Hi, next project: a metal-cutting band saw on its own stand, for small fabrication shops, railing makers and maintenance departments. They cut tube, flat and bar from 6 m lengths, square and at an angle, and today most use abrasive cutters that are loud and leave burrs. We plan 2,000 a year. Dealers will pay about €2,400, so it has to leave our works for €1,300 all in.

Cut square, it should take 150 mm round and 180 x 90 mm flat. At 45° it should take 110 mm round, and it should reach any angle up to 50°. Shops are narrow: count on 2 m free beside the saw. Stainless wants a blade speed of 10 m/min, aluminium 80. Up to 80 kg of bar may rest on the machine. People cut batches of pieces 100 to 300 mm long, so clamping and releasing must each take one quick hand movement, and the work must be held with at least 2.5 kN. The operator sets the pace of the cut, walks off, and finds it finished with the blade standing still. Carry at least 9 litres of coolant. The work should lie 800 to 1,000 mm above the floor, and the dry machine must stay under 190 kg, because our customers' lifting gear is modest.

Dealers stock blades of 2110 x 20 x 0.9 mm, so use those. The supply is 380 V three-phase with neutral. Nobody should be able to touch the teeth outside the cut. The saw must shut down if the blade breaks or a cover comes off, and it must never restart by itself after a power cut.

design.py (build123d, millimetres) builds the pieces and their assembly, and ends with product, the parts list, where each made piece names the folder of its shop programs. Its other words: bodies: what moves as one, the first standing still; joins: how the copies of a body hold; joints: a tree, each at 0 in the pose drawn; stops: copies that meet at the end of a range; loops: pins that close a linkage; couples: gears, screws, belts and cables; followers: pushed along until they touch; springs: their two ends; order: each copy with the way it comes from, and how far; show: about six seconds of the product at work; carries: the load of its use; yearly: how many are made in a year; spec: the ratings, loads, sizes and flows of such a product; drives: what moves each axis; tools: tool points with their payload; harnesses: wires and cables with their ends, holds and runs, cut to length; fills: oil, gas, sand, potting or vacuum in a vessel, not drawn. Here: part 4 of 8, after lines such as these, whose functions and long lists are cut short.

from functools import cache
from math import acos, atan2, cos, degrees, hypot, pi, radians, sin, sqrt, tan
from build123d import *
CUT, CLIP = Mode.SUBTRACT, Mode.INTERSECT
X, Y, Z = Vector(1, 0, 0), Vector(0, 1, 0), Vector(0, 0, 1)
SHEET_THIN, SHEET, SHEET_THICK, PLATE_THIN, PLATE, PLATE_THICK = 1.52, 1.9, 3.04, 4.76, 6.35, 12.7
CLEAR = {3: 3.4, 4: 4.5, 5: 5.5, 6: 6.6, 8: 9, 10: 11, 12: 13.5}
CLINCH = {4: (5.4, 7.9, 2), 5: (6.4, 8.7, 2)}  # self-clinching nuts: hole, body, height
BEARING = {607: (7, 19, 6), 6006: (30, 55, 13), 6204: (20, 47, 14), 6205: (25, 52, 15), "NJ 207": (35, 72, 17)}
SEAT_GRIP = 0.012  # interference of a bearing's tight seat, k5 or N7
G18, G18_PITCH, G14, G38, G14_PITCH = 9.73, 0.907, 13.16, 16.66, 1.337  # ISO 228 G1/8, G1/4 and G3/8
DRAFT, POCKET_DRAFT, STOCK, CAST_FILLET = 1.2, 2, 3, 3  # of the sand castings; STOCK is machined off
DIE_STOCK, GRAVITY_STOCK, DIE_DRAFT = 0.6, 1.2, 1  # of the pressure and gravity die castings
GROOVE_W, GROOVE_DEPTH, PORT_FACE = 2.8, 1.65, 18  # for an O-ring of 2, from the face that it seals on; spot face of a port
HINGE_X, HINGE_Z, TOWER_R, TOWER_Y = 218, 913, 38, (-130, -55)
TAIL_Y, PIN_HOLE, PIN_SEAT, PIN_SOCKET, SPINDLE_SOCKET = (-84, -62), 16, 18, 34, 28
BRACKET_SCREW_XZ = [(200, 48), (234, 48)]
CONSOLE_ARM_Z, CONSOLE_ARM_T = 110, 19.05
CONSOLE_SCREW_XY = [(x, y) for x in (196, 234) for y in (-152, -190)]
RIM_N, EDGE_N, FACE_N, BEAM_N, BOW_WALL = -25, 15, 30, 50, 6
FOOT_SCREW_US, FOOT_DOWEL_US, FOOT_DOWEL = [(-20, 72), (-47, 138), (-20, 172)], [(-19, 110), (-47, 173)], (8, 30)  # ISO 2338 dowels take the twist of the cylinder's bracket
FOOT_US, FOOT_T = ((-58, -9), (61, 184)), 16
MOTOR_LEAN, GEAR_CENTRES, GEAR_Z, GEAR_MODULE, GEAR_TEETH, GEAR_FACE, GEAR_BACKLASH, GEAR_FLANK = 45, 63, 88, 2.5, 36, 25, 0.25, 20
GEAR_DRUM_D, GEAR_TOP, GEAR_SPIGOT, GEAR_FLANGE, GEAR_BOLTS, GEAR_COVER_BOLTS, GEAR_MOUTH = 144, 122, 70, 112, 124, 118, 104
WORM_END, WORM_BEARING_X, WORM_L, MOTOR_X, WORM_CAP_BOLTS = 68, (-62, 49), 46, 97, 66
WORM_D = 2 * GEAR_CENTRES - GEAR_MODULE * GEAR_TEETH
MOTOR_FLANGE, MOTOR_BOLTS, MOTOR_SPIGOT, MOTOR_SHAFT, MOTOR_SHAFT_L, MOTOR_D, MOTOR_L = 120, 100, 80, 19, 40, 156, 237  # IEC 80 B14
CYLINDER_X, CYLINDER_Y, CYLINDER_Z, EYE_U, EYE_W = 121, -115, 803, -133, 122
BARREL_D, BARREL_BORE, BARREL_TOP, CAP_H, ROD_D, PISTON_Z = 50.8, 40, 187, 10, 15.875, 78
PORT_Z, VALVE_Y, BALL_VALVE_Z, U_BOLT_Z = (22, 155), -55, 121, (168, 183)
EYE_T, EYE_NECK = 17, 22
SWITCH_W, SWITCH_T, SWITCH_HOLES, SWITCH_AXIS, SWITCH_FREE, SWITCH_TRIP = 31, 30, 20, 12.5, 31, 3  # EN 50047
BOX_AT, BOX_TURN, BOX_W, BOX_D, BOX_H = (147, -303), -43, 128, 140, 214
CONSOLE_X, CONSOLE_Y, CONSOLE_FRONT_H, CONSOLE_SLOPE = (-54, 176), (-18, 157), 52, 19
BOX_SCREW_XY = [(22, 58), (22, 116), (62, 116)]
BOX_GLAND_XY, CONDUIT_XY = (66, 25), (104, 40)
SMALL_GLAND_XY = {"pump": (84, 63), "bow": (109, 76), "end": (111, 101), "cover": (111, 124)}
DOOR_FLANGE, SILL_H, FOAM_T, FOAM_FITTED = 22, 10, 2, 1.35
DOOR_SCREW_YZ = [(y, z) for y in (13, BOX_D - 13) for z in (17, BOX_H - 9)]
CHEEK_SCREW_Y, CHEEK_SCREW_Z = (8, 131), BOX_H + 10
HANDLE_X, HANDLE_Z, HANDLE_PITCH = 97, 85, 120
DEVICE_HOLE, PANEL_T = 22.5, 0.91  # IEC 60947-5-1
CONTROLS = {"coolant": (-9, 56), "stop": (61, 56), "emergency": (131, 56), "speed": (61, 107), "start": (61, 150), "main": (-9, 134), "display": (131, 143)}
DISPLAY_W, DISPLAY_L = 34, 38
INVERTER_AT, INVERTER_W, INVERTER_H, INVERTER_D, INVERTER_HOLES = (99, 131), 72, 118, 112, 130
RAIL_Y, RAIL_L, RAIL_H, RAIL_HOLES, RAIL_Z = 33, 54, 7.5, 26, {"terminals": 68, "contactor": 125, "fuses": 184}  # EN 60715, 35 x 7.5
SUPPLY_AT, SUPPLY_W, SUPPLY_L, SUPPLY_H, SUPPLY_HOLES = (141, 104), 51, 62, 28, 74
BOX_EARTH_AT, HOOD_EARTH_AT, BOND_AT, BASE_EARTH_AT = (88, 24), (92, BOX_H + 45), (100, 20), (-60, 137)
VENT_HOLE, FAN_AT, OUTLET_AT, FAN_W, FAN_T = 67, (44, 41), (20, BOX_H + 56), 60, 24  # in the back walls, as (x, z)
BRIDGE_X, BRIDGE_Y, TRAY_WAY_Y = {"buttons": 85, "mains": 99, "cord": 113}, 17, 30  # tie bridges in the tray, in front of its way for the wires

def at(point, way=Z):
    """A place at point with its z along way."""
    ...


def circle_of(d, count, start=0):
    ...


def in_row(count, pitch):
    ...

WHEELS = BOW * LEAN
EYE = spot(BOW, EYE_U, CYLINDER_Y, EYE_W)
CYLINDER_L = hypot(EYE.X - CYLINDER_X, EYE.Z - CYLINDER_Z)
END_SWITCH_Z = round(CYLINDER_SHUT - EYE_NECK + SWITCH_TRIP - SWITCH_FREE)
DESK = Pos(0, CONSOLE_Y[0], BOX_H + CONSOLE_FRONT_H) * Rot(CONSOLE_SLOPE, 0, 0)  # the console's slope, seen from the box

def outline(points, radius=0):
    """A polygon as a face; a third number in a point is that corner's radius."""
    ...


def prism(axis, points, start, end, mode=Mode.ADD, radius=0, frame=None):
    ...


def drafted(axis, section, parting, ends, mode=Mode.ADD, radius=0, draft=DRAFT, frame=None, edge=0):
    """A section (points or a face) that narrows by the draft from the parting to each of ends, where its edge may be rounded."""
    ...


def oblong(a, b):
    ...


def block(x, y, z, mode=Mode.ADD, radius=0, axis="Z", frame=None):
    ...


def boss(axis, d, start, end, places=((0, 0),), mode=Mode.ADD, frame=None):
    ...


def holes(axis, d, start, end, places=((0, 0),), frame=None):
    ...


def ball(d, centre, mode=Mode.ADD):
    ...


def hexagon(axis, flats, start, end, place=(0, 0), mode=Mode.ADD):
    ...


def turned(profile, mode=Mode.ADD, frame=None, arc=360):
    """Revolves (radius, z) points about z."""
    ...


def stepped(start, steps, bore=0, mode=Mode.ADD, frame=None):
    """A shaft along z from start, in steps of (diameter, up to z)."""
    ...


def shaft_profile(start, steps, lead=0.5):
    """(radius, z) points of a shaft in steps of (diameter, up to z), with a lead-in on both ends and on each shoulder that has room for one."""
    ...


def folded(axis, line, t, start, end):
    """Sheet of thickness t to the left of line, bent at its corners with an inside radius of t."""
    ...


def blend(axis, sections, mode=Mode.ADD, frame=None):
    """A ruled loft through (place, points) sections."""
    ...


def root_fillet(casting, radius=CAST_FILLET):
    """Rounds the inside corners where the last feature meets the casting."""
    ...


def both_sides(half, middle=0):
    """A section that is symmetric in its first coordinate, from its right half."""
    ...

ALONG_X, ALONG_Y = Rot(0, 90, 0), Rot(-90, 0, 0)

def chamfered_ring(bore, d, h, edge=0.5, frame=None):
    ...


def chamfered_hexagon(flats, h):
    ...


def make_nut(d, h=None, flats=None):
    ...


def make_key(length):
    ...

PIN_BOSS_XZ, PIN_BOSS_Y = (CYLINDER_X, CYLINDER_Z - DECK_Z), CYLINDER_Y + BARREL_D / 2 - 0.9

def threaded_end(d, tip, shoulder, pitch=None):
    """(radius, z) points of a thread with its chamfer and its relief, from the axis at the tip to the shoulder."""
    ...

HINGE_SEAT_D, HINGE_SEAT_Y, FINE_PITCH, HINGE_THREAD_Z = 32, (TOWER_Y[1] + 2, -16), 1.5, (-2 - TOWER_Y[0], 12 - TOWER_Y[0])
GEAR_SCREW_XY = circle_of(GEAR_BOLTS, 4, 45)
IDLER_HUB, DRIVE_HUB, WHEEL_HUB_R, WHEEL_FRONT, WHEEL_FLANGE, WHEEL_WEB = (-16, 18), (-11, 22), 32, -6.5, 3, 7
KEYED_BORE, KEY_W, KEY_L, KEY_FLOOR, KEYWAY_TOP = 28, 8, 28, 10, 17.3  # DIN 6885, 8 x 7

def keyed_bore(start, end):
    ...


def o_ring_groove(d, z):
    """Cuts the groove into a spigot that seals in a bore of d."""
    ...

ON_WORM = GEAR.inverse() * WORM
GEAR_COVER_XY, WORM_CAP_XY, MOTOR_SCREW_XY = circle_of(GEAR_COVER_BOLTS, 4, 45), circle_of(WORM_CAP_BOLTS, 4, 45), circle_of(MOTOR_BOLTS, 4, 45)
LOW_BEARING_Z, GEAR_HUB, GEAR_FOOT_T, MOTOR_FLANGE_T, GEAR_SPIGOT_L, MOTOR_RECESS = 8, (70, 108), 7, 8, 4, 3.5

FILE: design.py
WORM_LEAD, WORM_THREAD, END_FLOAT = pi * GEAR_MODULE, pi * GEAR_MODULE / 2 - GEAR_BACKLASH, 0.2  # WORM_THREAD: its thickness at the pitch diameter; END_FLOAT: of each shaft between its bearings' outer rings
TAIL_SEAT_Z = GEAR_HUB[1] + BEARING[6205][2] + END_FLOAT - GEAR_TOP
OIL_DRAIN_Y, OIL_DRAIN_Z, OIL_FILLER_Y = -GEAR_DRUM_D / 2 - 2, 64, GEAR_CENTRES + 36
GEAR_BAR_X, GEAR_BAR_Y = 71.5, (8, 19)
GEAR_RING_Z, GEAR_FLOOR_Z, FIN_Z, FIN_T, GEAR_RIB_W = (50, 57), 53.5, (68, 80, 92, 104), 2.5, 14
WORM_BORE, WORM_TUBE_D, LOBE_D, CAP_T, CAP_SPIGOT_L, SPIGOT_PLAY = BEARING[6006][1], 62, 12, 6, WORM_END + WORM_BEARING_X[0] - END_FLOAT / 2, 0.04
OUTPUT_SEAL, WORM_SEAL, OUTPUT_SEAL_Z, WORM_SEAL_Z, SEAL_SHOULDER = (35, 47, 7), (30, 47, 7), -2.5, -2, 43  # DIN 3760, each pressed against a shoulder
MAIN_BEARING = "NJ 207"  # a roller bearing, C = 50 kN: the overhung pull of the blade puts 8.8 kN on it, so its seat is n6
MAIN_BORE, MAIN_SEAT, MAIN_W = BEARING[MAIN_BEARING]
OUTPUT_SEAL_TOP, MAIN_RECESS = OUTPUT_SEAL_Z + OUTPUT_SEAL[2], (63, LOW_BEARING_Z - 1)  # the recess clears the rollers and the inner ring: diameter, floor
SEAL_LEAD, TURNED_LEAD, MILLED_LEAD = 1.5, 20, 30  # lead-in of each sealing bore: length, angles


def lead_mouth(d, angle=TURNED_LEAD):
    return d + 2 * SEAL_LEAD * tan(radians(angle))


def seal_lead(d, mouth, out, angle=TURNED_LEAD, frame=None):
    """Cuts the lead-in of a bore that opens at z = mouth, toward out."""
    turned([(0, mouth), (lead_mouth(d, angle) / 2, mouth), (d / 2, mouth - out * SEAL_LEAD), (0, mouth - out * SEAL_LEAD)], CUT, frame)


def worm_tube_section(grow=0):
    with BuildSketch(mode=Mode.PRIVATE) as section:
        Circle(WORM_TUBE_D / 2 + grow)
        with Locations(*WORM_CAP_XY):
            Circle(LOBE_D / 2 + grow)
        fillet(section.vertices().filter_by(lambda corner: abs(hypot(corner.X, corner.Y) - WORM_TUBE_D / 2 - grow) < 0.01 and abs(corner.X * corner.Y) > 1), 4 - grow)
    return section.face()


def gear_room():
    """What the upper slide leaves free in the housing."""
    mouth, seat, shoulder, top = GEAR_MOUTH / 2 - GRAVITY_STOCK, MAIN_SEAT / 2 - GRAVITY_STOCK, LOW_BEARING_Z + GRAVITY_STOCK, GEAR_TOP + GRAVITY_STOCK
    return [(0, shoulder - 1), (MAIN_RECESS[0] / 2 - 3, shoulder - 1), (MAIN_RECESS[0] / 2 - 1, shoulder), (seat - 0.5, shoulder, 1.5), (seat + 0.1, LOW_BEARING_Z + MAIN_W + 1),
            (seat + 2.5, LOW_BEARING_Z + MAIN_W + 4, 3), (seat + 3.5, GEAR_FLOOR_Z, 3), (mouth - 1.5, GEAR_FLOOR_Z, 2), (mouth, top), (0, top)]


def gear_housing_casting():
    """Parted across the worm; slides form the wheel's room, the underside, and the fins between the two ribs."""
    r, wall, neck, half, (low, high), top = GEAR_DRUM_D / 2, GEAR_MOUTH / 2 + 3, MAIN_SEAT / 2 + 6.5, GEAR_FLANGE / 2, GEAR_RING_Z, GEAR_TOP + GRAVITY_STOCK
    under, end, spigot = -GEAR_SPIGOT_L - GRAVITY_STOCK, WORM_END + GRAVITY_STOCK, GEAR_SPIGOT / 2 + GRAVITY_STOCK
    fins = [point for z in FIN_Z for point in ((wall, z - 1, 2), (r - 1, z), (r - 1, z + FIN_T), (wall, z + FIN_T + 1, 2))]
    seal, bore, filler = OUTPUT_SEAL[1] / 2 - GRAVITY_STOCK, WORM_BORE / 2 - GRAVITY_STOCK, OIL_FILLER_Y + GRAVITY_STOCK
    with BuildPart() as housing:
        turned([(0, -GRAVITY_STOCK), (r + 8, -GRAVITY_STOCK), (r + 8, GEAR_FOOT_T), (neck - 1, GEAR_FOOT_T + 1.8), (0, GEAR_FOOT_T + 1.8)])
        prism("Z", [(0, -half - 1), (half, -half, 12), (half, half, 12), (0, half + 1), (-half, half, 12), (-half, -half, 12)], under, low, CLIP)  # foot
        turned([(0, under), (spigot - 0.2, under), (spigot, 0), (0, 0)])
        root_fillet(housing, 1.5)
        turned([(0, low - 2), (neck - 1, low - 2), (r, low, 1), (r, high), (wall, high + 1, 2), *fins, (wall, GEAR_TOP - 8, 2), (r - 2, GEAR_TOP - 7, 1), (r - 2, top), (0, top)])
        with BuildSketch() as ribbed:  # neck
            Circle(neck)
            with PolarLocations(0, 2, angular_range=180):
                add(outline(both_sides([(2.1, 3.5 - half, 1.8), (3.1, 0), (2.1, half - 3.5, 1.8)])))
            fillet(ribbed.vertices().filter_by(lambda corner: hypot(corner.X, corner.Y) < neck + 1), 2.5)
        extrude(amount=low)
        root_fillet(housing, 1.5)
        with BuildSketch(Plane.XY.offset(low - 3)):
            add(outline(both_sides([(r, 28), (r, r + 1)]) + [(0, 30)]))
            Circle(wall + 0.5, mode=CUT)
        extrude(amount=high - low + 5, mode=CUT)  # the ring ends at the worm's tube
        for angle in (135, -135):
            prism("Z", both_sides([(3, 0), (3, r - 8), (GEAR_RIB_W / 2, r - 3), (GEAR_RIB_W / 2, r - 0.4)]), high - 2, top, frame=Rot(0, 0, angle))
            block((-GEAR_RIB_W / 2, GEAR_RIB_W / 2), (0, r - 0.4), (FIN_Z[-1] + 1, top), frame=Rot(0, 0, angle))
        drafted("X", oblong(GEAR_BAR_Y, (high - 2, GEAR_TOP - 5)), 0, [-GEAR_BAR_X, GEAR_BAR_X], draft=DIE_DRAFT)  # flat ribs across the fins, beside the worm's tube
        drafted("Z", worm_tube_section(end * tan(radians(DIE_DRAFT))), 0, [-end, end], draft=DIE_DRAFT, frame=ON_WORM)
        drafted("X", oblong((34, GEAR_CENTRES + 5), (GEAR_TOP - 10, GEAR_TOP - 0.5)), 0, [-half - 2, half + 2], draft=DIE_DRAFT)
        turned([(0, 80), (12, 80), (12, filler), (0, filler + 0.4)], frame=Pos(0, 0, GEAR_Z) * ALONG_Y)
        turned([(0, -45), (11.5, -45), (10.8, OIL_DRAIN_Y - GRAVITY_STOCK), (0, OIL_DRAIN_Y - GRAVITY_STOCK)], frame=Pos(0, 0, OIL_DRAIN_Z) * ALONG_Y)
        turned([(0, under), (seal + 0.2, under), (seal, OUTPUT_SEAL_TOP - GRAVITY_STOCK - 0.5), (SEAL_SHOULDER / 2, OUTPUT_SEAL_TOP - GRAVITY_STOCK), (SEAL_SHOULDER / 2 - 0.2, LOW_BEARING_Z + GRAVITY_STOCK),
                (0, LOW_BEARING_Z + GRAVITY_STOCK)], CUT)
        turned(gear_room(), CUT)
        turned([(seal + 3.5, under), (spigot - 3.5, under), (spigot - 4, MAIN_RECESS[1] - 3, 1.5), (seal + 4, MAIN_RECESS[1] - 3, 1.5)], CUT)
        turned([(0, 1 - wall), (4.4, 1 - wall), (5.3, OIL_DRAIN_Y - GRAVITY_STOCK), (0, OIL_DRAIN_Y - GRAVITY_STOCK)], CUT, Pos(0, 0, OIL_DRAIN_Z) * ALONG_Y)
        turned([(0, -end), (bore + 0.1, -end), (bore - 0.4, -WORM_BEARING_X[1]), (bore - 1.4, 0), (bore - 0.4, WORM_BEARING_X[1]), (bore + 0.1, end), (0, end)], CUT, ON_WORM)
    return housing.part


COVER_THREAD_L, TUBE_THREAD_L, MOUTH_L = 11, 13, 12
WASHER_SEAT = (34, (28, 66), (GEAR_FOOT_T, 30), 6.35)  # milled in from the sides: to this x, y, z, the cutter's radius


def make_gear_housing():
    inner, span, height, radius = WASHER_SEAT
    with BuildPart() as housing:
        add(gear_housing_casting())
        block((-100, 100), (OIL_DRAIN_Y, OIL_FILLER_Y), (-GEAR_SPIGOT_L, GEAR_TOP), CLIP)
        stepped(-GEAR_SPIGOT_L, [(200, 0)], GEAR_SPIGOT - SPIGOT_PLAY, CUT)
        stepped(-GEAR_SPIGOT_L, [(OUTPUT_SEAL[1], OUTPUT_SEAL_TOP), (SEAL_SHOULDER - 1, MAIN_RECESS[1]), (MAIN_RECESS[0], LOW_BEARING_Z), (MAIN_SEAT, GEAR_TOP - MOUTH_L), (GEAR_MOUTH, GEAR_TOP)], mode=CUT)
        seal_lead(OUTPUT_SEAL[1], -GEAR_SPIGOT_L, -1)
        seal_lead(GEAR_MOUTH, GEAR_TOP, 1)
        holes("Z", 6, GEAR_TOP - COVER_THREAD_L, GEAR_TOP, GEAR_COVER_XY)
        holes("Z", WORM_BORE, -WORM_END, WORM_END, frame=ON_WORM)
        for side in (-1, 1):
            block((-40, 40), (-36, 40), (side * WORM_END, side * 80), CUT, frame=ON_WORM)
            seal_lead(WORM_BORE, side * WORM_END, side, MILLED_LEAD, ON_WORM)
            holes("Z", 6, side * (WORM_END - TUBE_THREAD_L), side * WORM_END, WORM_CAP_XY, ON_WORM)
            for row in (-1, 1):
                block((side * inner, side * 80), [row * y for y in span], height, CUT, radius, "X")
        holes("Z", CLEAR[8], 0, GEAR_FOOT_T, GEAR_SCREW_XY)
        holes("Y", G14, GEAR_CENTRES + 20, OIL_FILLER_Y, [(0, GEAR_Z)])
        holes("Y", G14, OIL_DRAIN_Y, -40, [(0, OIL_DRAIN_Z)])
    return housing.part


COVER_T, COVER_H, COVER_D, COVER_SPIGOT_L, COVER_SEAL_Z, COVER_HUB_L, COVER_RING_R = 5, 13, GEAR_DRUM_D - 6, 10, -4, GEAR_TOP - GEAR_HUB[1] - 1, 46
COVER_PLAY = 0.11  # H8/e7
SIGHT_BOSS = (COVER_H - 6, COVER_H + 3)  # with the bow down the oil stands in the middle of the glass; the mesh lies under it at every angle


def gear_cover_casting():
    r, t, h, spigot, seat, ring = COVER_D / 2, COVER_T, COVER_H, GEAR_MOUTH / 2 + DIE_STOCK, BEARING[6205][1] / 2 - DIE_STOCK, COVER_RING_R
    shoulder = TAIL_SEAT_Z - DIE_STOCK
    with BuildPart() as cover:  # origin on the housing's top
        turned([(0, SIGHT_BOSS[1]), (12, SIGHT_BOSS[1], 0.5), (12.3, h - 2, 1), (33.5, h - 2, 1), (34, h + 3, 0.5), (39.7, h + 3, 0.5), (40, h, 1), (ring + 6, h, 0.5), (ring + 6.4, t, 0.8), (r - 3.9, t, 0.8), (r - 3.5, h - 3), (r - 1.2, h - 3), (r - 1, t, 0.5),
                (r - 0.2, t), (r, -DIE_STOCK), (spigot, -DIE_STOCK, 0.8), (spigot - 0.3, -COVER_SPIGOT_L), (spigot - 5.5, -COVER_SPIGOT_L), (spigot - 6, 0.5, 1.5), (38.2, 0.5), (37.8, h - 5, 1.5), (31.2, h - 5, 1.5), (30.2, -COVER_HUB_L),
                (seat + 0.2, -COVER_HUB_L), (seat - 0.3, shoulder, 0.5), (22.3, shoulder), (22, h - 6, 1.5), (0, h - 6)])
        turned([(0, SIGHT_BOSS[0]), (7, SIGHT_BOSS[0]), (6.7, SIGHT_BOSS[1]), (0, SIGHT_BOSS[1])], CUT)
        for angle in range(0, 360, 30):
            drafted("Z", oblong((ring + 5, r - 2), (-1.4, 1.4)), t - 1, [h - 3], draft=3, frame=Rot(0, 0, angle))
        for k, (x, y) in enumerate(circle_of(2 * ring, 8, 22.5)):
            turned([(0, t), (3.1, t, 0.8), (3.5, h), (0, h)], CUT, Pos(x, y, 0))
            drafted("Z", oblong((ring - 3.2, ring + 2.6), (-10, 10)), h, [t], CUT, 2, 3, Rot(0, 0, 45 * k), 0.8)
        holes("Z", CLEAR[6], -DIE_STOCK, t, GEAR_COVER_XY)
    return cover.part


def sealed_spigot(d, length, seal_z, play=SPIGOT_PLAY):
    """Turns the face z = 0 and a spigot below it for a bore of d, with its lead-in and O-ring groove."""
    r = (d - play) / 2
    turned([(r, 0), (r, 0.5 - length), (r - 0.5, -length), (100, -length), (100, 0)], CUT)
    o_ring_groove(d, seal_z)


def make_gear_cover():
    with BuildPart() as cover:
        add(gear_cover_casting())
        sealed_spigot(GEAR_MOUTH, COVER_SPIGOT_L, COVER_SEAL_Z, COVER_PLAY)
        holes("Z", BEARING[6205][1], -COVER_HUB_L, TAIL_SEAT_Z)
        holes("Z", G38, *SIGHT_BOSS)
    return cover.part


def make_sight_glass():
    with BuildPart() as glass:
        stepped(-8, [(G38, 0), (22, 2.5)])
        hexagon("Z", 19, 2.5, 7.5)
        holes("Z", 12, -8, 3.5)
        holes("Z", 14, 6, 7.5)
    return glass.part


CAP_SPIGOT_RAW = [(WORM_BORE / 2 + DIE_STOCK, -DIE_STOCK), (WORM_BORE / 2 + DIE_STOCK - 0.2, -CAP_SPIGOT_L - DIE_STOCK)]


def worm_spigot():
    """Its end holds the worm's bearing."""
    holes("Z", WORM_TUBE_D, -CAP_SPIGOT_L - DIE_STOCK, -CAP_SPIGOT_L)
    sealed_spigot(WORM_BORE, CAP_SPIGOT_L, -CAP_SPIGOT_L / 2)


def worm_cap_casting():
    foot = CAP_SPIGOT_RAW[1][1]
    with BuildPart() as cap:  # origin on the housing's end, z outward
        drafted("Z", worm_tube_section(), -DIE_STOCK, [CAP_T], draft=2)
        turned([(0, -DIE_STOCK), *CAP_SPIGOT_RAW, (0, foot)])
        root_fillet(cap, 0.8)
        turned([(0, foot), (23, foot), (22.5, CAP_T - 3.5, 1.5), (0, CAP_T - 3.5)], CUT)
    return cap.part


def make_worm_cap():
    with BuildPart() as cap:
        add(worm_cap_casting())
        worm_spigot()
        holes("Z", CLEAR[6], 0, CAP_T, WORM_CAP_XY)
    return cap.part


BELL_L, BELL_R = MOTOR_X - WORM_END, 42


def motor_flange_casting():
    foot, top, back = CAP_SPIGOT_RAW[1][1], BELL_L + DIE_STOCK, BELL_L - MOTOR_FLANGE_T
    with BuildPart() as flange:  # origin on the housing's end, z outward
        turned([(SEAL_SHOULDER / 2, foot), (SEAL_SHOULDER / 2 + 0.3, WORM_SEAL_Z + DIE_STOCK), (WORM_SEAL[1] / 2 - 0.8, WORM_SEAL_Z + DIE_STOCK, 0.5), (WORM_SEAL[1] / 2 - 0.4, CAP_T), (BELL_R - 3.5, CAP_T, 0.5),
                (MOTOR_SPIGOT / 2 - DIE_STOCK, top), (MOTOR_FLANGE / 2, top), (MOTOR_FLANGE / 2 - 0.3, back), (BELL_R + 0.5, back, 1.2), (BELL_R, -DIE_STOCK), (*CAP_SPIGOT_RAW[0], 0.8), CAP_SPIGOT_RAW[1]])
    return flange.part


def make_motor_flange():
    with BuildPart() as flange:  # IEC 80 B14
        add(motor_flange_casting())
        worm_spigot()
        stepped(WORM_SEAL_Z, [(WORM_SEAL[1], BELL_L - MOTOR_RECESS), (MOTOR_SPIGOT, BELL_L), (2 * MOTOR_FLANGE, BELL_L + DIE_STOCK)], mode=CUT)
        seal_lead(WORM_SEAL[1], CAP_T, 1)
        holes("Z", CLEAR[6], 0, BELL_L, WORM_CAP_XY + MOTOR_SCREW_XY)
    return flange.part


def make_breather():
    with BuildPart() as plug:
        stepped(-8, [(G14, 0), (11, 9), (15, 13)])
        hexagon("Z", 17, 0, 6)
        holes("Z", 3, -8, 8.5)
        holes("X", 2, -6, 6, [(0, 7.5)])
    return plug.part


KEY_Z = (sum(DRIVE_HUB) / 2 - FACE_N, sum(GEAR_HUB) / 2)
OUTPUT_END, OUTPUT_THREAD_L, OUTPUT_COLLAR = DRIVE_HUB[0] - FACE_N + 0.5, 24, 42
WHEEL_SHIM = (KEYED_BORE + 0.1, 40, 2)  # DIN 988, bore D12, hardened: it spreads the shoulder's load over the iron hub
WHEEL_SEAT, WHEEL_SHOULDER, RELIEF_R, RELIEF_DEPTH = KEYED_BORE + 0.02, DRIVE_HUB[1] + WHEEL_SHIM[2] - FACE_N, 1, 0.8  # the seat is n6, for the pull turns in the hub; a puller takes the wheel by its web
OUTPUT_STEPS = [(WHEEL_SEAT, WHEEL_SHOULDER), (MAIN_BORE + 2 * SEAT_GRIP, LOW_BEARING_Z + MAIN_W), (OUTPUT_COLLAR, GEAR_HUB[0]), (KEYED_BORE - 0.02, GEAR_HUB[1]),
                (BEARING[6205][0] + SEAT_GRIP, GEAR_HUB[1] + BEARING[6205][2])]
OUTPUT_SHAFT = [(r, WHEEL_SHOULDER + SEAL_LEAD if 0 < z - WHEEL_SHOULDER < SEAL_LEAD else z) for r, z in shaft_profile(OUTPUT_END, OUTPUT_STEPS)]  # with a longer lead-in for the seal's lip
RELIEF_AT = (KEYED_BORE / 2 - RELIEF_DEPTH + RELIEF_R, WHEEL_SHOULDER - RELIEF_R)


def make_output_shaft():
    with BuildPart() as shaft:
        turned(OUTPUT_SHAFT)
        with Locations((0, 0, RELIEF_AT[1])):
            Torus(RELIEF_AT[0], RELIEF_R, mode=CUT)  # undercut, so that the washer bears on the whole shoulder
        with Locations(*[(KEY_FLOOR, 0, z) for z in KEY_Z]):
            add(make_key(KEY_L), mode=CUT)
        holes("Z", 10, OUTPUT_END, OUTPUT_END + OUTPUT_THREAD_L)
    return shaft.part


WORM_ROOT, WORM_TIP, WORM_JOURNAL, WORM_COLLAR, WORM_NOSE = WORM_D - 2.5 * GEAR_MODULE, WORM_D + 1.8 * GEAR_MODULE, BEARING[6006][0] + SEAT_GRIP, (36, 5), MOTOR_X - 5
WORM_WAIST, WORM_WAIST_X, WORM_SOCKET = WORM_ROOT - 0.6, (WORM_L / 2, WORM_BEARING_X[1] - WORM_COLLAR[1]), (MOTOR_SHAFT + 0.06, MOTOR_X - MOTOR_SHAFT_L - 4)  # socket E8
WORM_STEPS = [(WORM_JOURNAL, -WORM_BEARING_X[1]), (WORM_COLLAR[0], WORM_BEARING_X[1]), (WORM_JOURNAL, WORM_NOSE)]
MOTOR_KEYWAY = (6.06, MOTOR_SHAFT / 2 + 2.8, WORM_SOCKET[1] + 3)  # DIN 6885, 6 x 6, sliding fit D10: width, top, end


def make_worm():
    root, tip, flank = WORM_ROOT / 2, WORM_TIP / 2, tan(radians(GEAR_FLANK))
    with BuildPart() as turn:  # one turn of the groove, which faces the wheel at z = 0
        with BuildSketch(Plane.YZ) as groove:
            add(outline([(-r, side * ((WORM_LEAD - WORM_THREAD) / 2 + (r - WORM_D / 2) * flank)) for r, side in ((root, -1), (tip + 0.5, -1), (tip + 0.5, 1), (root, 1))]))
        sweep(groove.sketch, Edge.make_helix(WORM_LEAD, WORM_LEAD, WORM_D / 2).rotate(Axis.Z, -90), is_frenet=True)
    with BuildPart() as worm:
        turned(shaft_profile(WORM_BEARING_X[0], WORM_STEPS))
        stepped(-WORM_WAIST_X[1], [(WORM_TIP, WORM_WAIST_X[1])], WORM_WAIST, CUT)
        boss("Z", WORM_TIP, -WORM_L / 2, WORM_L / 2)
        for k in range(-4, 4):
            add(Pos(0, 0, k * WORM_LEAD) * turn.part, mode=CUT)
        holes("Z", *WORM_SOCKET, WORM_NOSE)
        block((-MOTOR_KEYWAY[0] / 2, MOTOR_KEYWAY[0] / 2), (0, MOTOR_KEYWAY[1]), (MOTOR_KEYWAY[2], WORM_NOSE), CUT)
    return worm.part


GEAR_HUB_D, GEAR_NOSE_D, GEAR_RIM_D, GEAR_THROAT_R, GEAR_TIP_ROOM = 44, 33, 97, WORM_D / 2 - GEAR_MODULE, 0.9


def gap_edges(h):
    """A tooth gap's section at h from the wheel's middle plane. In that plane the worm's thread is a rack, which rolls on the pitch circle."""
    pitch_r, advance, flank = GEAR_CENTRES - WORM_D / 2, WORM_LEAD / (2 * pi), tan(radians(GEAR_FLANK))
    top, tip = GEAR_THROAT_R - 0.5, sqrt((WORM_TIP / 2 + 0.05) ** 2 - h ** 2)  # depths under the worm's axis
    root = tip * (1 + GEAR_TIP_ROOM / (WORM_TIP / 2))

    def rolled(depth, side):
        r = hypot(depth, h)
        x = side * ((WORM_THREAD + GEAR_BACKLASH) / 2 - (r - WORM_D / 2) * flank) - advance * atan2(h, depth)
        touch = side and (WORM_D / 2 - depth) / (advance * h / r ** 2 - side * flank * depth / r)  # where the flank's normal meets the pitch point
        return Vector(touch, GEAR_CENTRES - depth, GEAR_Z + h).rotate(Axis.Z, degrees((touch - x) / pitch_r))

    left, right = ([rolled(tip + (top - tip) * k / 4, side) for k in range(5)] for side in (-1, 1))
    return [Edge.make_spline(left[::-1], parameters=range(5)), Edge.make_three_point_arc(left[0], rolled(root, 0), right[0]), Edge.make_spline(right, parameters=range(5)), Edge.make_line(right[-1], left[-1])]


def make_worm_wheel():
    gap = Solid.make_loft([Wire(gap_edges(h)) for h in in_row(7, (GEAR_FACE + 1) / 6)])
    with BuildPart() as wheel:  # DIN 3975, generated with a worm hob: its flanks wrap the worm and touch it along lines
        stepped(GEAR_HUB[0], [(GEAR_HUB_D, GEAR_Z - GEAR_FACE / 2), (GEAR_RIM_D, GEAR_Z + GEAR_FACE / 2), (GEAR_HUB_D, GEAR_HUB[1] - 1), (GEAR_NOSE_D, GEAR_HUB[1])])
        with Locations((0, 0, GEAR_Z)):
            Torus(GEAR_CENTRES, GEAR_THROAT_R, mode=CUT)
        keyed_bore(*GEAR_HUB)
        with PolarLocations(0, GEAR_TEETH, 180 / GEAR_TEETH):
            add(gap, mode=CUT)
    return wheel.part


MOTOR_BOX_Z, MOTOR_BOX_FLOOR, MOTOR_BOX_TOP, MOTOR_LID_H, MOTOR_TERMINAL_X = -78, 71, 100, 14, 20
MOTOR_LID_XZ = [(x, MOTOR_BOX_Z + z) for x in (-35, 35) for z in (-31, 31)]
MOTOR_GLAND = at((-45, 85, MOTOR_BOX_Z), -X)
MOTOR_TERMINAL_YZ = [(MOTOR_GLAND.position.Y, MOTOR_BOX_Z + z) for z in in_row(5, 7)]  # U, V, W, earth, screen


def make_motor_housing():
    front, back = -36, 62 - MOTOR_L
    with BuildPart() as housing:
        with BuildSketch(Plane.XY.offset(back)):
            Circle(MOTOR_D / 2 - 9)
            with PolarLocations(MOTOR_D / 2 - 7, 32):
                Rectangle(14, 2.8)
        extrude(amount=front - back)
        turned([(0, front - 12), (MOTOR_D / 2 - 3, front - 12), (MOTOR_D / 2 - 3, front + 6, 4), (48, -18), (48, -12), (MOTOR_FLANGE / 2, -12), (MOTOR_FLANGE / 2, 0), (MOTOR_SPIGOT / 2 - 0.01, 0), (MOTOR_SPIGOT / 2 - 0.01, 3), (0, 3)])
        block((-42, 42), (55, MOTOR_BOX_TOP), (MOTOR_BOX_Z - 38, MOTOR_BOX_Z + 38), radius=5, axis="Y")  # terminal box, with the block for U, V, W and earth
        block((-39, 39), (MOTOR_BOX_FLOOR, MOTOR_BOX_TOP), (MOTOR_BOX_Z - 35, MOTOR_BOX_Z + 35), CUT, 3, "Y")
        boss("Y", 10, MOTOR_BOX_FLOOR, MOTOR_BOX_TOP, MOTOR_LID_XZ)
        holes("Y", 4, MOTOR_BOX_TOP - 12, MOTOR_BOX_TOP, MOTOR_LID_XZ)
        block((MOTOR_TERMINAL_X, MOTOR_TERMINAL_X + 16), (MOTOR_BOX_FLOOR, MOTOR_BOX_TOP - 6), (MOTOR_BOX_Z - 18, MOTOR_BOX_Z + 18))
        holes("X", 3.2, MOTOR_TERMINAL_X, MOTOR_TERMINAL_X + 9, MOTOR_TERMINAL_YZ)
        holes("Y", 5, MOTOR_BOX_TOP - 10, MOTOR_BOX_TOP, [(MOTOR_TERMINAL_X + 5, z) for _, z in MOTOR_TERMINAL_YZ])
        boss("Z", 29, -5, 0, frame=MOTOR_GLAND)
        holes("Z", 25, -8, 0, frame=MOTOR_GLAND)
        holes("Z", 6, -12, 0, MOTOR_SCREW_XY)
        holes("Z", MOTOR_SHAFT + 0.1, back, 3)
    return housing.part


def make_motor_lid():
    top = MOTOR_BOX_TOP + MOTOR_LID_H
    with BuildPart() as lid:
        block((-44, 44), (MOTOR_BOX_TOP, top), (MOTOR_BOX_Z - 40, MOTOR_BOX_Z + 40), radius=6, axis="Y")
        block((-39, 39), (MOTOR_BOX_TOP, top - 2), (MOTOR_BOX_Z - 35, MOTOR_BOX_Z + 35), CUT, 3, "Y")
        boss("Y", 12, MOTOR_BOX_TOP, top, MOTOR_LID_XZ)
        holes("Y", CLEAR[4], MOTOR_BOX_TOP, top, MOTOR_LID_XZ)
        holes("Y", 8, top - 4, top, MOTOR_LID_XZ)
    return lid.part


def make_motor_cowl():
    r, mouth = MOTOR_D / 2, 72 - MOTOR_L
    with BuildPart() as cowl:
        turned([(0, -MOTOR_L), (r + 1, -MOTOR_L, 16), (r + 1, mouth), (r + 0.02, mouth), (r + 0.02, 1 - MOTOR_L, 15), (0, 1 - MOTOR_L)])
        with BuildSketch(Plane.XY.offset(-MOTOR_L)):
            for ring in range(54, 12, -9):
                Circle(ring + 3)
                Circle(ring - 3, mode=CUT)
            with PolarLocations(0, 3):
                Rectangle(MOTOR_D, 6, mode=CUT)
        extrude(amount=2, mode=CUT)  # air grille
    return cowl.part


def make_motor_shaft():
    with BuildPart() as shaft:
        stepped(18 - MOTOR_L, [(32, 42 - MOTOR_L), (MOTOR_SHAFT, MOTOR_SHAFT_L)])
        block((-3, 3), (0, MOTOR_SHAFT / 2 + 2.5), (6, MOTOR_SHAFT_L - 4), radius=2.9, axis="Y")  # key
        with BuildSketch(Plane.XY.offset(18 - MOTOR_L)):
            with PolarLocations(36, 7):
                Rectangle(46, 3)
        extrude(amount=24)  # fan
    return shaft.part


# ---- Feed cylinder
EYE_BRACKET = Pos(EYE.X, 0, EYE.Z)
ON_BOW = EYE_BRACKET.inverse() * WHEELS  # the wheel plane, seen from that bracket
EAR_Y = (CYLINDER_Y - EYE_T / 2 - 0.2, CYLINDER_Y + EYE_T / 2 + 0.2)
EAR_T, WEB_X, WEB_Y, WEB_TOP, FORK_END = 10, (44, 54), 36, 20, 18
ROD_TOP = CYLINDER_L - EYE_NECK
BARREL_FLAT, BARREL_FLAT_TOP = BARREL_D / 2 - 1, 18

def cylinder_bracket_casting():
    """Origin on the eye's axis; parted behind the web."""
    (web, part), top, outer, inner = WEB_X, WEB_TOP, EAR_Y[0] - EAR_T - 3, EAR_Y[1] + EAR_T + 1
    with BuildPart() as bracket:
        prism("Y", [(part, top - 130), (part, top + 9), (6, top + 9), (6, top), (web, top - 1, CAST_FILLET + 1), (web, top - 130)], outer - 1, WEB_Y)  # web and top flange
        prism("Z", [(web - 5, WEB_Y + 1), (0, WEB_Y + 1), (0, inner - 5), (8, inner - 5)], top - 2, top + 9, CUT)
        with BuildPart():  # ears
            prism("Y", [(-24, -9, 13), (part, top - 47), (part, top + 9), (3, top + 9), (-10, 13, 13)], outer - 1, inner)
            drafted("X", oblong((outer - 10, inner), (-50, 50)), part, [-30], CLIP)
        root_fillet(bracket)
        drafted("X", [(WEB_Y, top + 8), (outer, top + 8), (outer, top - 50), (-76, top - 54, 20), (16, top - 124), (WEB_Y, top - 124)], part, [-30], CLIP, CAST_FILLET)
        block((-40, web - 1), (EAR_Y[0] + 2, EAR_Y[1] - 2), (-50, top - 2), CUT, CAST_FILLET)
        blend("X", [(part, oblong((WEB_Y - 15, WEB_Y - 3), (top - 121, top))), (part + 33, oblong((WEB_Y - 14, WEB_Y - 4), (top - 120, top - 115)))])  # rib and foot
        root_fillet(bracket, 2)
        with BuildPart():
            block(*FOOT_US, (FACE_N - STOCK, FACE_N + FOOT_T + 1.5), radius=6, frame=ON_BOW)
            block((0, part - 2), (-50, 100), (-150, 0), CUT)
        block((-200, 100), (0, 250), (-40, FACE_N - STOCK), CUT, frame=ON_BOW)
    return bracket.part


def make_cylinder_bracket():
    with BuildPart() as bracket:
        add(cylinder_bracket_casting())
        block((-200, 100), (0, 250), (-40, FACE_N), CUT, frame=ON_BOW)
        block((-30, FORK_END), EAR_Y, (-50, 50), CUT)
        for u, s in FOOT_SCREW_US:
            stepped(FACE_N, [(CLEAR[8], FACE_N + FOOT_T), (16, FACE_N + 40)], mode=CUT, frame=ON_BOW * Pos(u, s, 0))
        holes("Z", FOOT_DOWEL[0], FACE_N, FACE_N + FOOT_T + 2, FOOT_DOWEL_US, ON_BOW)
        stepped(EAR_Y[0] - 2 * EAR_T, [(18, EAR_Y[0] - EAR_T), (10.2, EAR_Y[1]), (10, EAR_Y[1] + 2 * EAR_T)], mode=CUT, frame=ALONG_Y)
    return bracket.part


FOOT_Z, PIN_D, CAP_THREAD, CAP_THREAD_L, CAP_BORE = (-12, 12, 16), PIN_HOLE - 0.06, 42, 8, 16
CAP_RING, CAP_DISH_D, CAP_DISH_Z = (CAP_THREAD + 0.3, 49, 2), 44, CAP_H - 1.5  # DIN 7603
CAP_AIR, CAP_AIR_TOP, CAP_BLEED_XY, CAP_HOOK_Z = (23, 36), 3.5, (0, 15.5), 5.5  # the ring of air in the cap, the fill and bleed screw, the hole for a hook spanner
WIPER, PISTON_L, PISTON_GROOVE, CHECK_VALVE_X, EYE_SOCKET = (ROD_D, 22.2, 3.2), 20, (BARREL_BORE - 5, 8, 12), 13, 22
CYLINDER_FOOT = shaft_profile(FOOT_Z[0], [(BARREL_D, FOOT_Z[1]), (BARREL_BORE - 0.1, FOOT_Z[2])], 1)
BARREL_MOUTH = [(BARREL_BORE / 2, BARREL_TOP - CAP_THREAD_L - 6), (BARREL_BORE / 2 + 0.25, BARREL_TOP - CAP_THREAD_L - 5), (BARREL_BORE / 2 + 0.25, BARREL_TOP)]
CYLINDER_CAP = shaft_profile(-CAP_THREAD_L, [(CAP_THREAD, CAP_RING[2]), (BARREL_D, CAP_H)])
PISTON_ROD = shaft_profile(PISTON_Z - 11, [(10, PISTON_Z + PISTON_L), (ROD_D, ROD_TOP)], 1)
PIN_Z = (CYLINDER_Y - PIN_BOSS_Y - PIN_SOCKET + 3, CYLINDER_Y - PIN_BOSS_Y - PIN_SEAT, BARREL_FLAT + 0.2, BARREL_FLAT + 16)


def make_cylinder_foot():
    with BuildPart() as foot:
        turned(CYLINDER_FOOT)
        holes("Y", PIN_HOLE, -BARREL_D, BARREL_D)
        block((-BARREL_D, BARREL_D), (-BARREL_FLAT, BARREL_FLAT), FOOT_Z[::2], CLIP)
    return foot.part


def make_cylinder_barrel():
    ports = [(0, z) for z in PORT_Z]
    with BuildPart() as barrel:
        turned([(BARREL_D / 2, BARREL_TOP), (BARREL_D / 2, FOOT_Z[1]), (BARREL_BORE / 2, FOOT_Z[1]), *BARREL_MOUTH])
        holes("Z", CAP_THREAD, BARREL_TOP - CAP_THREAD_L - 2, BARREL_TOP)
        holes("Y", G18, -BARREL_D, 0, ports)
        holes("Y", PORT_FACE, -BARREL_D, -BARREL_FLAT, ports)
        block((-BARREL_D, BARREL_D), (BARREL_FLAT, BARREL_D), (0, BARREL_FLAT_TOP), CUT)  # clears the pin's boss
    return barrel.part


def make_cylinder_cap():
    seat, wiper = CAP_RING[2], CAP_DISH_Z - WIPER[2]
    with BuildPart() as cap:  # M42 x 1.5, on a copper ring, with seats for the rod's O-ring and for the wiper
        turned(CYLINDER_CAP)
        stepped(seat - 2 * FINE_PITCH, [(CAP_THREAD, seat)], CAP_THREAD - 1.4 * FINE_PITCH, CUT)
        stepped(-CAP_THREAD_L, [(CAP_BORE, -GROOVE_W / 2), (ROD_D + 2 * GROOVE_DEPTH, GROOVE_W / 2), (CAP_BORE, wiper), (WIPER[1], CAP_DISH_Z), (CAP_DISH_D, CAP_H)], mode=CUT)
        stepped(-CAP_THREAD_L, [(CAP_AIR[1], CAP_AIR_TOP)], CAP_AIR[0], CUT)
        holes("Z", 4, CAP_AIR_TOP, CAP_H, [CAP_BLEED_XY])
        holes("Y", 4, BARREL_D / 2 - 3, BARREL_D / 2, [(0, CAP_HOOK_Z)])
    return cap.part


def make_piston():
    floor, low, high = PISTON_GROOVE
    with BuildPart() as piston:
        chamfered_ring(10.1, BARREL_BORE - 0.08, PISTON_L)
        stepped(low, [(BARREL_BORE, high)], floor, CUT)
        holes("Z", 6, 0, PISTON_L, [(CHECK_VALVE_X, 0)])
    return piston.part


def make_check_valve():
    with BuildPart() as valve:  # its ball lets oil down past the piston
        turned([(1.7, 0), (2.7, 0), (3.01, 0.6), (3.01, 14), (1, 14), (1, 10), (2.2, 8.5), (2.2, 1), (1.7, 1)])
        with Locations((0, 0, 8.7)):
            Sphere(1.7)
    return valve.part


def make_piston_rod():
    with BuildPart() as rod:
        turned(PISTON_ROD)
        holes("Z", 10, ROD_TOP - EYE_SOCKET, ROD_TOP)
    return rod.part


def make_rod_eye():
    with BuildPart() as eye:
        boss("Y", 25, -EYE_T / 2, EYE_T / 2)
        boss("Z", 10, -EYE_NECK - 18, 0)
        holes("Y", 10.1, -EYE_T, EYE_T)
    return eye.part


def make_striker():
    with BuildPart() as striker:
        block((-52, 10), (-8.3, 8.3), (0, SHEET), radius=3)
        holes("Z", 10.5, 0, SHEET)
    return striker.part


def make_cylinder_pin():
    foot, low, high, top = PIN_Z
    with BuildPart() as pin:  # its full diameter stands in the arm's bore, so the threads carry no bending; the nut seats on a shoulder and leaves the cylinder free
        turned([*threaded_end(12, foot, low), (PIN_D / 2, low), (PIN_D / 2, high), *threaded_end(12, top, high)[::-1]])
    return pin.part


U_BOLT_Y = BARREL_D / 2 + 2


def make_switch_plate():
    face = -BARREL_D / 2
    with BuildPart() as plate:
        block((face - PLATE_THIN, face), (-U_BOLT_Y - 7, U_BOLT_Y + 7), (U_BOLT_Z[0] - 8, END_SWITCH_Z + 8), radius=2, axis="X")
        holes("X", CLEAR[4], face - PLATE_THIN, face, [(side * U_BOLT_Y, z) for side in (-1, 1) for z in U_BOLT_Z])
        holes("X", 4, face - PLATE_THIN, face, [(side * SWITCH_HOLES / 2, END_SWITCH_Z) for side in (-1, 1)])
    return plate.part


def make_u_bolt():
    with BuildPart() as bolt:
        with BuildSketch(Plane.YZ):
            with Locations((-U_BOLT_Y, 0)):
                Circle(2)
        revolve(axis=Axis.Z, revolution_arc=180)
        boss("X", 4, -BARREL_D / 2 - 10, 0, [(side * U_BOLT_Y, 0) for side in (-1, 1)])
    return bolt.part


VALVE_LINE, UNION = Pos(0, VALVE_Y, 0), Pos(0, -BARREL_FLAT, PORT_Z[1]) * Rot(90, 0, 0)
NIPPLE_L, UNION_COLLAR, UNION_NUT_Z = 14.5, 2, (7, 18.5)


def make_barrel_nipple():
    with BuildPart() as nipple:  # G1/8 to G1/4
        chamfered_hexagon(14, 5.5)
        stepped(-4, [(G18, 0), (G14, NIPPLE_L)])
        holes("Z", 4, -4, NIPPLE_L)
    return nipple.part


def make_union_nut():
    low, high = UNION_NUT_Z
    with BuildPart() as nut:  # captive on the valve's tail: it draws the valve onto the nipple at any angle
        add(Pos(0, 0, low) * make_nut(9.2, high - low, 17))
        holes("Z", G14, low, NIPPLE_L + UNION_COLLAR)
    return nut.part


def make_needle_valve():
    z, reach = PORT_Z[1], -BARREL_FLAT - VALVE_Y
    with BuildPart() as valve:  # angle pattern
        block((-9, 9), (VALVE_Y - 9, VALVE_Y + 9), (z - 11, z + 10), radius=3)
        stepped(BALL_VALVE_Z + 11, [(G14, BALL_VALVE_Z + 20), (16, z), (14, z + 25)], frame=VALVE_LINE)
        hexagon("Z", 16, z + 15, z + 22, (0, VALVE_Y))
        stepped(NIPPLE_L, [(11.2, NIPPLE_L + UNION_COLLAR), (9, reach)], frame=UNION)
        holes("Z", 4, 0, reach, frame=UNION)
        stepped(BALL_VALVE_Z, [(4, z - 4), (6.05, z + 25)], mode=CUT, frame=VALVE_LINE)
    return valve.part


def make_needle_knob():
    z = PORT_Z[1]
    with BuildPart() as knob:
        turned([(0, z - 5), (0.6, z - 5), (3, z + 4), (3, z + 26), (14, z + 26, 1), (14, z + 33, 1), (4, z + 33), (4, z + 37, 1), (0, z + 37)], frame=VALVE_LINE)
        holes("Z", 4, z + 25, z + 34, circle_of(29, 10), VALVE_LINE)
        hexagon("Z", 3, z + 35, z + 37, (0, VALVE_Y), CUT)  # the screw that holds the wheel
    return knob.part


def make_ball_valve():
    z = BALL_VALVE_Z
    with BuildPart() as valve:
        stepped(z - 12, [(19, z + 12)], frame=VALVE_LINE)
        for side in (-1, 1):
            hexagon("Z", 18, z + side * 12, z + side * 20, (0, VALVE_Y))
        boss("Y", 13, VALVE_Y - 15, VALVE_Y, [(0, z)])
        stepped(z - 20, [(G14, z - 10), (7, z + 10), (G14, z + 20)], mode=CUT, frame=VALVE_LINE)
        holes("Y", 6.05, VALVE_Y - 15, VALVE_Y, [(0, z)])
        ball(12.1, (0, VALVE_Y, z), CUT)
    return valve.part


def make_ball_valve_lever():
    z, y = BALL_VALVE_Z, VALVE_Y - 15
    with BuildPart() as lever:  # shut
        boss("Y", 6, y - 11, VALVE_Y, [(0, z)])
        ball(12, (0, VALVE_Y, z))
        holes("X", 6, -7, 7, [(VALVE_Y, z)])
        block((-16, 7), (y - 3, y - 1), (z - 6, z + 6), radius=5, axis="Y")
        block((-44, -9), (y - 6, y - 2), (z - 5.5, z + 5.5), radius=5, axis="Y")
        block((-3, 3), (y - 3, y - 1), (z, z + 10), radius=1, axis="Y")  # stop tab
        boss("Y", 12, y - 4, y - 3, [(0, z)])
        hexagon("Y", 10, y - 8, y - 3, (0, z))
    return lever.part


def tube_fitting(thread, stud):
    with BuildPart() as fitting:  # compression fitting for a tube of 6.35
        stepped(-stud, [(thread, 0), (11, 22)])
        hexagon("Z", 14, 0, 6)
        hexagon("Z", 14, 10, 21)
        stepped(-stud, [(4, 10), (6.35, 22)], mode=CUT)
    return fitting.part


def make_valve_fitting():
    return tube_fitting(G14, 9)


def make_barrel_fitting():
    return tube_fitting(G18, 4)


TUBE_D, TUBE_WALL, TUBE_BEND_R = 6.35, 0.8, 13
TUBE_PATH = [(VALVE_Y, BALL_VALVE_Z - 30), (VALVE_Y, PORT_Z[0] + 44), (VALVE_Y - 14, PORT_Z[0]), (-BARREL_FLAT - 10, PORT_Z[0])]


def make_bypass_tube():
    with BuildPart() as tube:
        with BuildLine(Plane.YZ) as path:
            FilletPolyline(*TUBE_PATH, radius=TUBE_BEND_R)
        with BuildSketch(Plane.XY.offset(TUBE_PATH[0][1])):
            with Locations((0, VALVE_Y)):
                Circle(TUBE_D / 2)
                Circle(TUBE_D / 2 - TUBE_WALL, mode=CUT)
        sweep(path=path.wire())
    return tube.part


# ---- Control box
ON_BOX = Pos(*BOX_AT, 0) * Rot(0, 0, BOX_TURN)
BRACKET_TOP, BRACKET_T = CONSOLE_ARM_Z - CONSOLE_ARM_T, 10
CONSOLE_DEPTH = CONSOLE_Y[1] - CONSOLE_Y[0]
CONSOLE_TOP = BOX_H + CONSOLE_FRONT_H + CONSOLE_DEPTH * tan(radians(CONSOLE_SLOPE))
HOOD_LINE = [(CONSOLE_Y[1], BOX_H), (CONSOLE_Y[1], CONSOLE_TOP), (CONSOLE_Y[0], BOX_H + CONSOLE_FRONT_H), (CONSOLE_Y[0], BOX_H)]
RAIL_STUD_YZ = [(RAIL_Y + side * RAIL_HOLES / 2, z) for z in RAIL_Z.values() for side in (-1, 1)]
INVERTER_STUD_YZ = [(INVERTER_AT[0], INVERTER_AT[1] + side * INVERTER_HOLES / 2) for side in (-1, 1)]
SUPPLY_STUD_XY = [(SUPPLY_AT[0], SUPPLY_AT[1] + side * SUPPLY_HOLES / 2) for side in (-1, 1)]


BRACKET_X, BRACKET_LOW, BRACKET_REACH, BRACKET_SHELF = (HINGE_X - TOWER_R, HINGE_X + TOWER_R - 4), 36, 74, 14


def console_bracket_casting():
    (left, right), y, top, reach = BRACKET_X, TOWER_Y[0], BRACKET_TOP, BRACKET_REACH
    with BuildPart() as bracket:
        drafted("Y", oblong(BRACKET_X, (BRACKET_LOW, top + STOCK + 1)), y + 2, [y - reach], radius=3)
        prism("X", [(y - reach, top - 8), (y - reach, 0), (y - BRACKET_T, 0), (y - BRACKET_T, BRACKET_LOW)], left, right, CUT)
        with BuildPart(mode=CUT) as pocket:
            drafted("Y", oblong((left + 7, right - 7), (0, top - BRACKET_SHELF + 1)), y - reach, [y - BRACKET_T], radius=6)
            fillet(pocket.edges().group_by(Axis.Y)[-1], CAST_FILLET)
    return bracket.part


def make_console_bracket():
    y, top = TOWER_Y[0], BRACKET_TOP
    with BuildPart() as bracket:
        add(console_bracket_casting())
        block(BRACKET_X, (y - BRACKET_REACH, y), (0, top), CLIP)
        holes("Y", CLEAR[8], y - BRACKET_T, y, BRACKET_SCREW_XZ)
        holes("Z", 8, top - 20, top, CONSOLE_SCREW_XY)
    return bracket.part


def make_console_arm():
    left, right, y = HINGE_X - TOWER_R - 4, HINGE_X + TOWER_R - 2, TOWER_Y[0] - 1
    with BuildPart() as arm:
        prism("Z", [(left, y), (left, -286), (196, -304), (292, -290), (292, -256), (right, -216), (right, y)], -CONSOLE_ARM_T, 0, radius=3)
        holes("Z", CLEAR[8], -CONSOLE_ARM_T, 0, CONSOLE_SCREW_XY)
        holes("Z", 6, -CONSOLE_ARM_T, 0, BOX_SCREW_XY, ON_BOX)
    return arm.part


def vent_hole(x, z, wall):
    half = VENT_HOLE / 2
    block((x - half, x + half), (wall - SHEET_THIN, wall), (z - half, z + half), CUT)


def make_box_shell():
    t, right = SHEET_THIN, BOX_W - SHEET_THIN
    with BuildPart() as shell:
        folded("Z", [(right, BOX_D - DOOR_FLANGE), (right, BOX_D), (0, BOX_D), (0, 0), (right, 0), (right, DOOR_FLANGE)], t, SHEET_THICK, BOX_H)
        holes("X", CLINCH[4][0], right - t, right, DOOR_SCREW_YZ)
        holes("X", 4, 0, t, RAIL_STUD_YZ + INVERTER_STUD_YZ)  # flush studs
        holes("X", 5, 0, t, [BOX_EARTH_AT])
        holes("Y", 5, BOX_D - t, BOX_D, [BOND_AT])
        vent_hole(*FAN_AT, BOX_D)  # under the inverter's fins
        holes("Y", CLEAR[6], 0, t, [(HANDLE_X, HANDLE_Z + side * HANDLE_PITCH / 2) for side in (-1, 1)])
    return shell.part


def make_box_floor():
    with BuildPart() as floor:
        block((0, BOX_W - SHEET_THIN), (0, BOX_D), (0, SHEET_THICK), radius=2 * SHEET_THIN)
        holes("Z", CLEAR[6], 0, SHEET_THICK, BOX_SCREW_XY)
        holes("Z", 20.3, 0, SHEET_THICK, [BOX_GLAND_XY])
        holes("Z", 25.3, 0, SHEET_THICK, [CONDUIT_XY])
        holes("Z", 12.3, 0, SHEET_THICK, SMALL_GLAND_XY.values())
    return floor.part


def make_box_sill():
    with BuildPart() as sill:  # joins the shell's flanges to a closed frame
        block((-SHEET_THIN, 0), (DOOR_FLANGE, BOX_D - DOOR_FLANGE), (0, SILL_H))
    return sill.part


def make_box_cover(t=SHEET_THIN):
    with BuildPart() as door:
        block((0, t), (3, BOX_D - 3), (1, BOX_H - 1), radius=2, axis="X")
        holes("X", CLEAR[4], 0, t, DOOR_SCREW_YZ)
    return door.part


def make_box_gasket():
    with BuildPart() as gasket:
        add(make_box_cover(FOAM_T))
        block((0, FOAM_T), (DOOR_FLANGE, BOX_D - DOOR_FLANGE), (SHEET_THICK + SILL_H, BOX_H - SILL_H), CUT, 2, "X")
    return gasket.part


def make_hood_seal():
    with BuildPart() as strip:  # inside the hood, against the tray's edge
        block((CONSOLE_X[0] + SHEET_THIN, CONSOLE_X[1] - SHEET_THIN), (0, FOAM_T), (BOX_H, BOX_H + 20))
    return strip.part


def make_console_tray():
    t = SHEET_THIN
    left, right = CONSOLE_X[0] + t, CONSOLE_X[1] - t
    with BuildPart() as tray:
        folded("Y", [(left, BOX_H + 18), (left, BOX_H), (right, BOX_H), (right, BOX_H + 18)], t, CONSOLE_Y[0] + t + FOAM_FITTED, CONSOLE_Y[1] - t - FOAM_FITTED)
        prism("Z", [(9, 4), (76, 4), (76, TRAY_WAY_Y), (BOX_W - 8, TRAY_WAY_Y), (BOX_W - 8, BOX_D - 12), (9, BOX_D - 12)], BOX_H, BOX_H + t, CUT, 3)  # way for the wires and the air
        with Locations(*[(x, BRIDGE_Y, BOX_H) for x in BRIDGE_X.values()]), GridLocations(9, 0, 2, 1):
            Box(3, 6, 2 * t, mode=CUT)
        holes("Z", 4, BOX_H, BOX_H + t, SUPPLY_STUD_XY)
        holes("X", CLINCH[4][0], left, right, [(y, CHEEK_SCREW_Z) for y in CHEEK_SCREW_Y])
    return tray.part


def control_holes(frame, play=0):
    holes("Z", DEVICE_HOLE, -3, 3, [xy for name, xy in CONTROLS.items() if name != "display"], frame)
    x, y = CONTROLS["display"]
    block((x - DISPLAY_W / 2 - play, x + DISPLAY_W / 2 + play), (y - DISPLAY_L / 2, y + DISPLAY_L / 2), (-3, 3), CUT, frame=frame)


def make_console_hood():
    with BuildPart() as hood:
        folded("X", HOOD_LINE, SHEET_THIN, CONSOLE_X[0] + SHEET_THIN, CONSOLE_X[1] - SHEET_THIN)
        control_holes(DESK)
        holes("Y", 5, CONSOLE_Y[1] - SHEET_THIN, CONSOLE_Y[1], [HOOD_EARTH_AT])
        vent_hole(*OUTLET_AT, CONSOLE_Y[1])
    return hood.part


def make_console_cheek():
    with BuildPart() as cheek:
        prism("X", [(*p, r) for p, r in zip(HOOD_LINE, (0, 2 * SHEET_THIN, 2 * SHEET_THIN, 0))], 0, SHEET_THIN)
        holes("X", CLEAR[4], 0, SHEET_THIN, [(y, CHEEK_SCREW_Z) for y in CHEEK_SCREW_Y])
    return cheek.part


def make_control_panel():
    with BuildPart() as panel:
        block((CONSOLE_X[0] + 6, CONSOLE_X[1] - 6), (8, CONSOLE_DEPTH / cos(radians(CONSOLE_SLOPE)) - 8), (0, PANEL_T), radius=2)
        control_holes(None, 0.7)
    return panel.part


def make_box_handle():
    half = HANDLE_PITCH / 2
    with BuildPart() as handle:
        prism("X", [(0, half + 7), (-38, half + 7, 14), (-38, -half - 7, 14), (0, -half - 7), (0, 7 - half), (-28, 7 - half, 6), (-28, half - 7, 6), (0, half - 7)], -11, 11)
        holes("Y", 6, -14, 0, [(0, -half), (0, half)])
    return handle.part
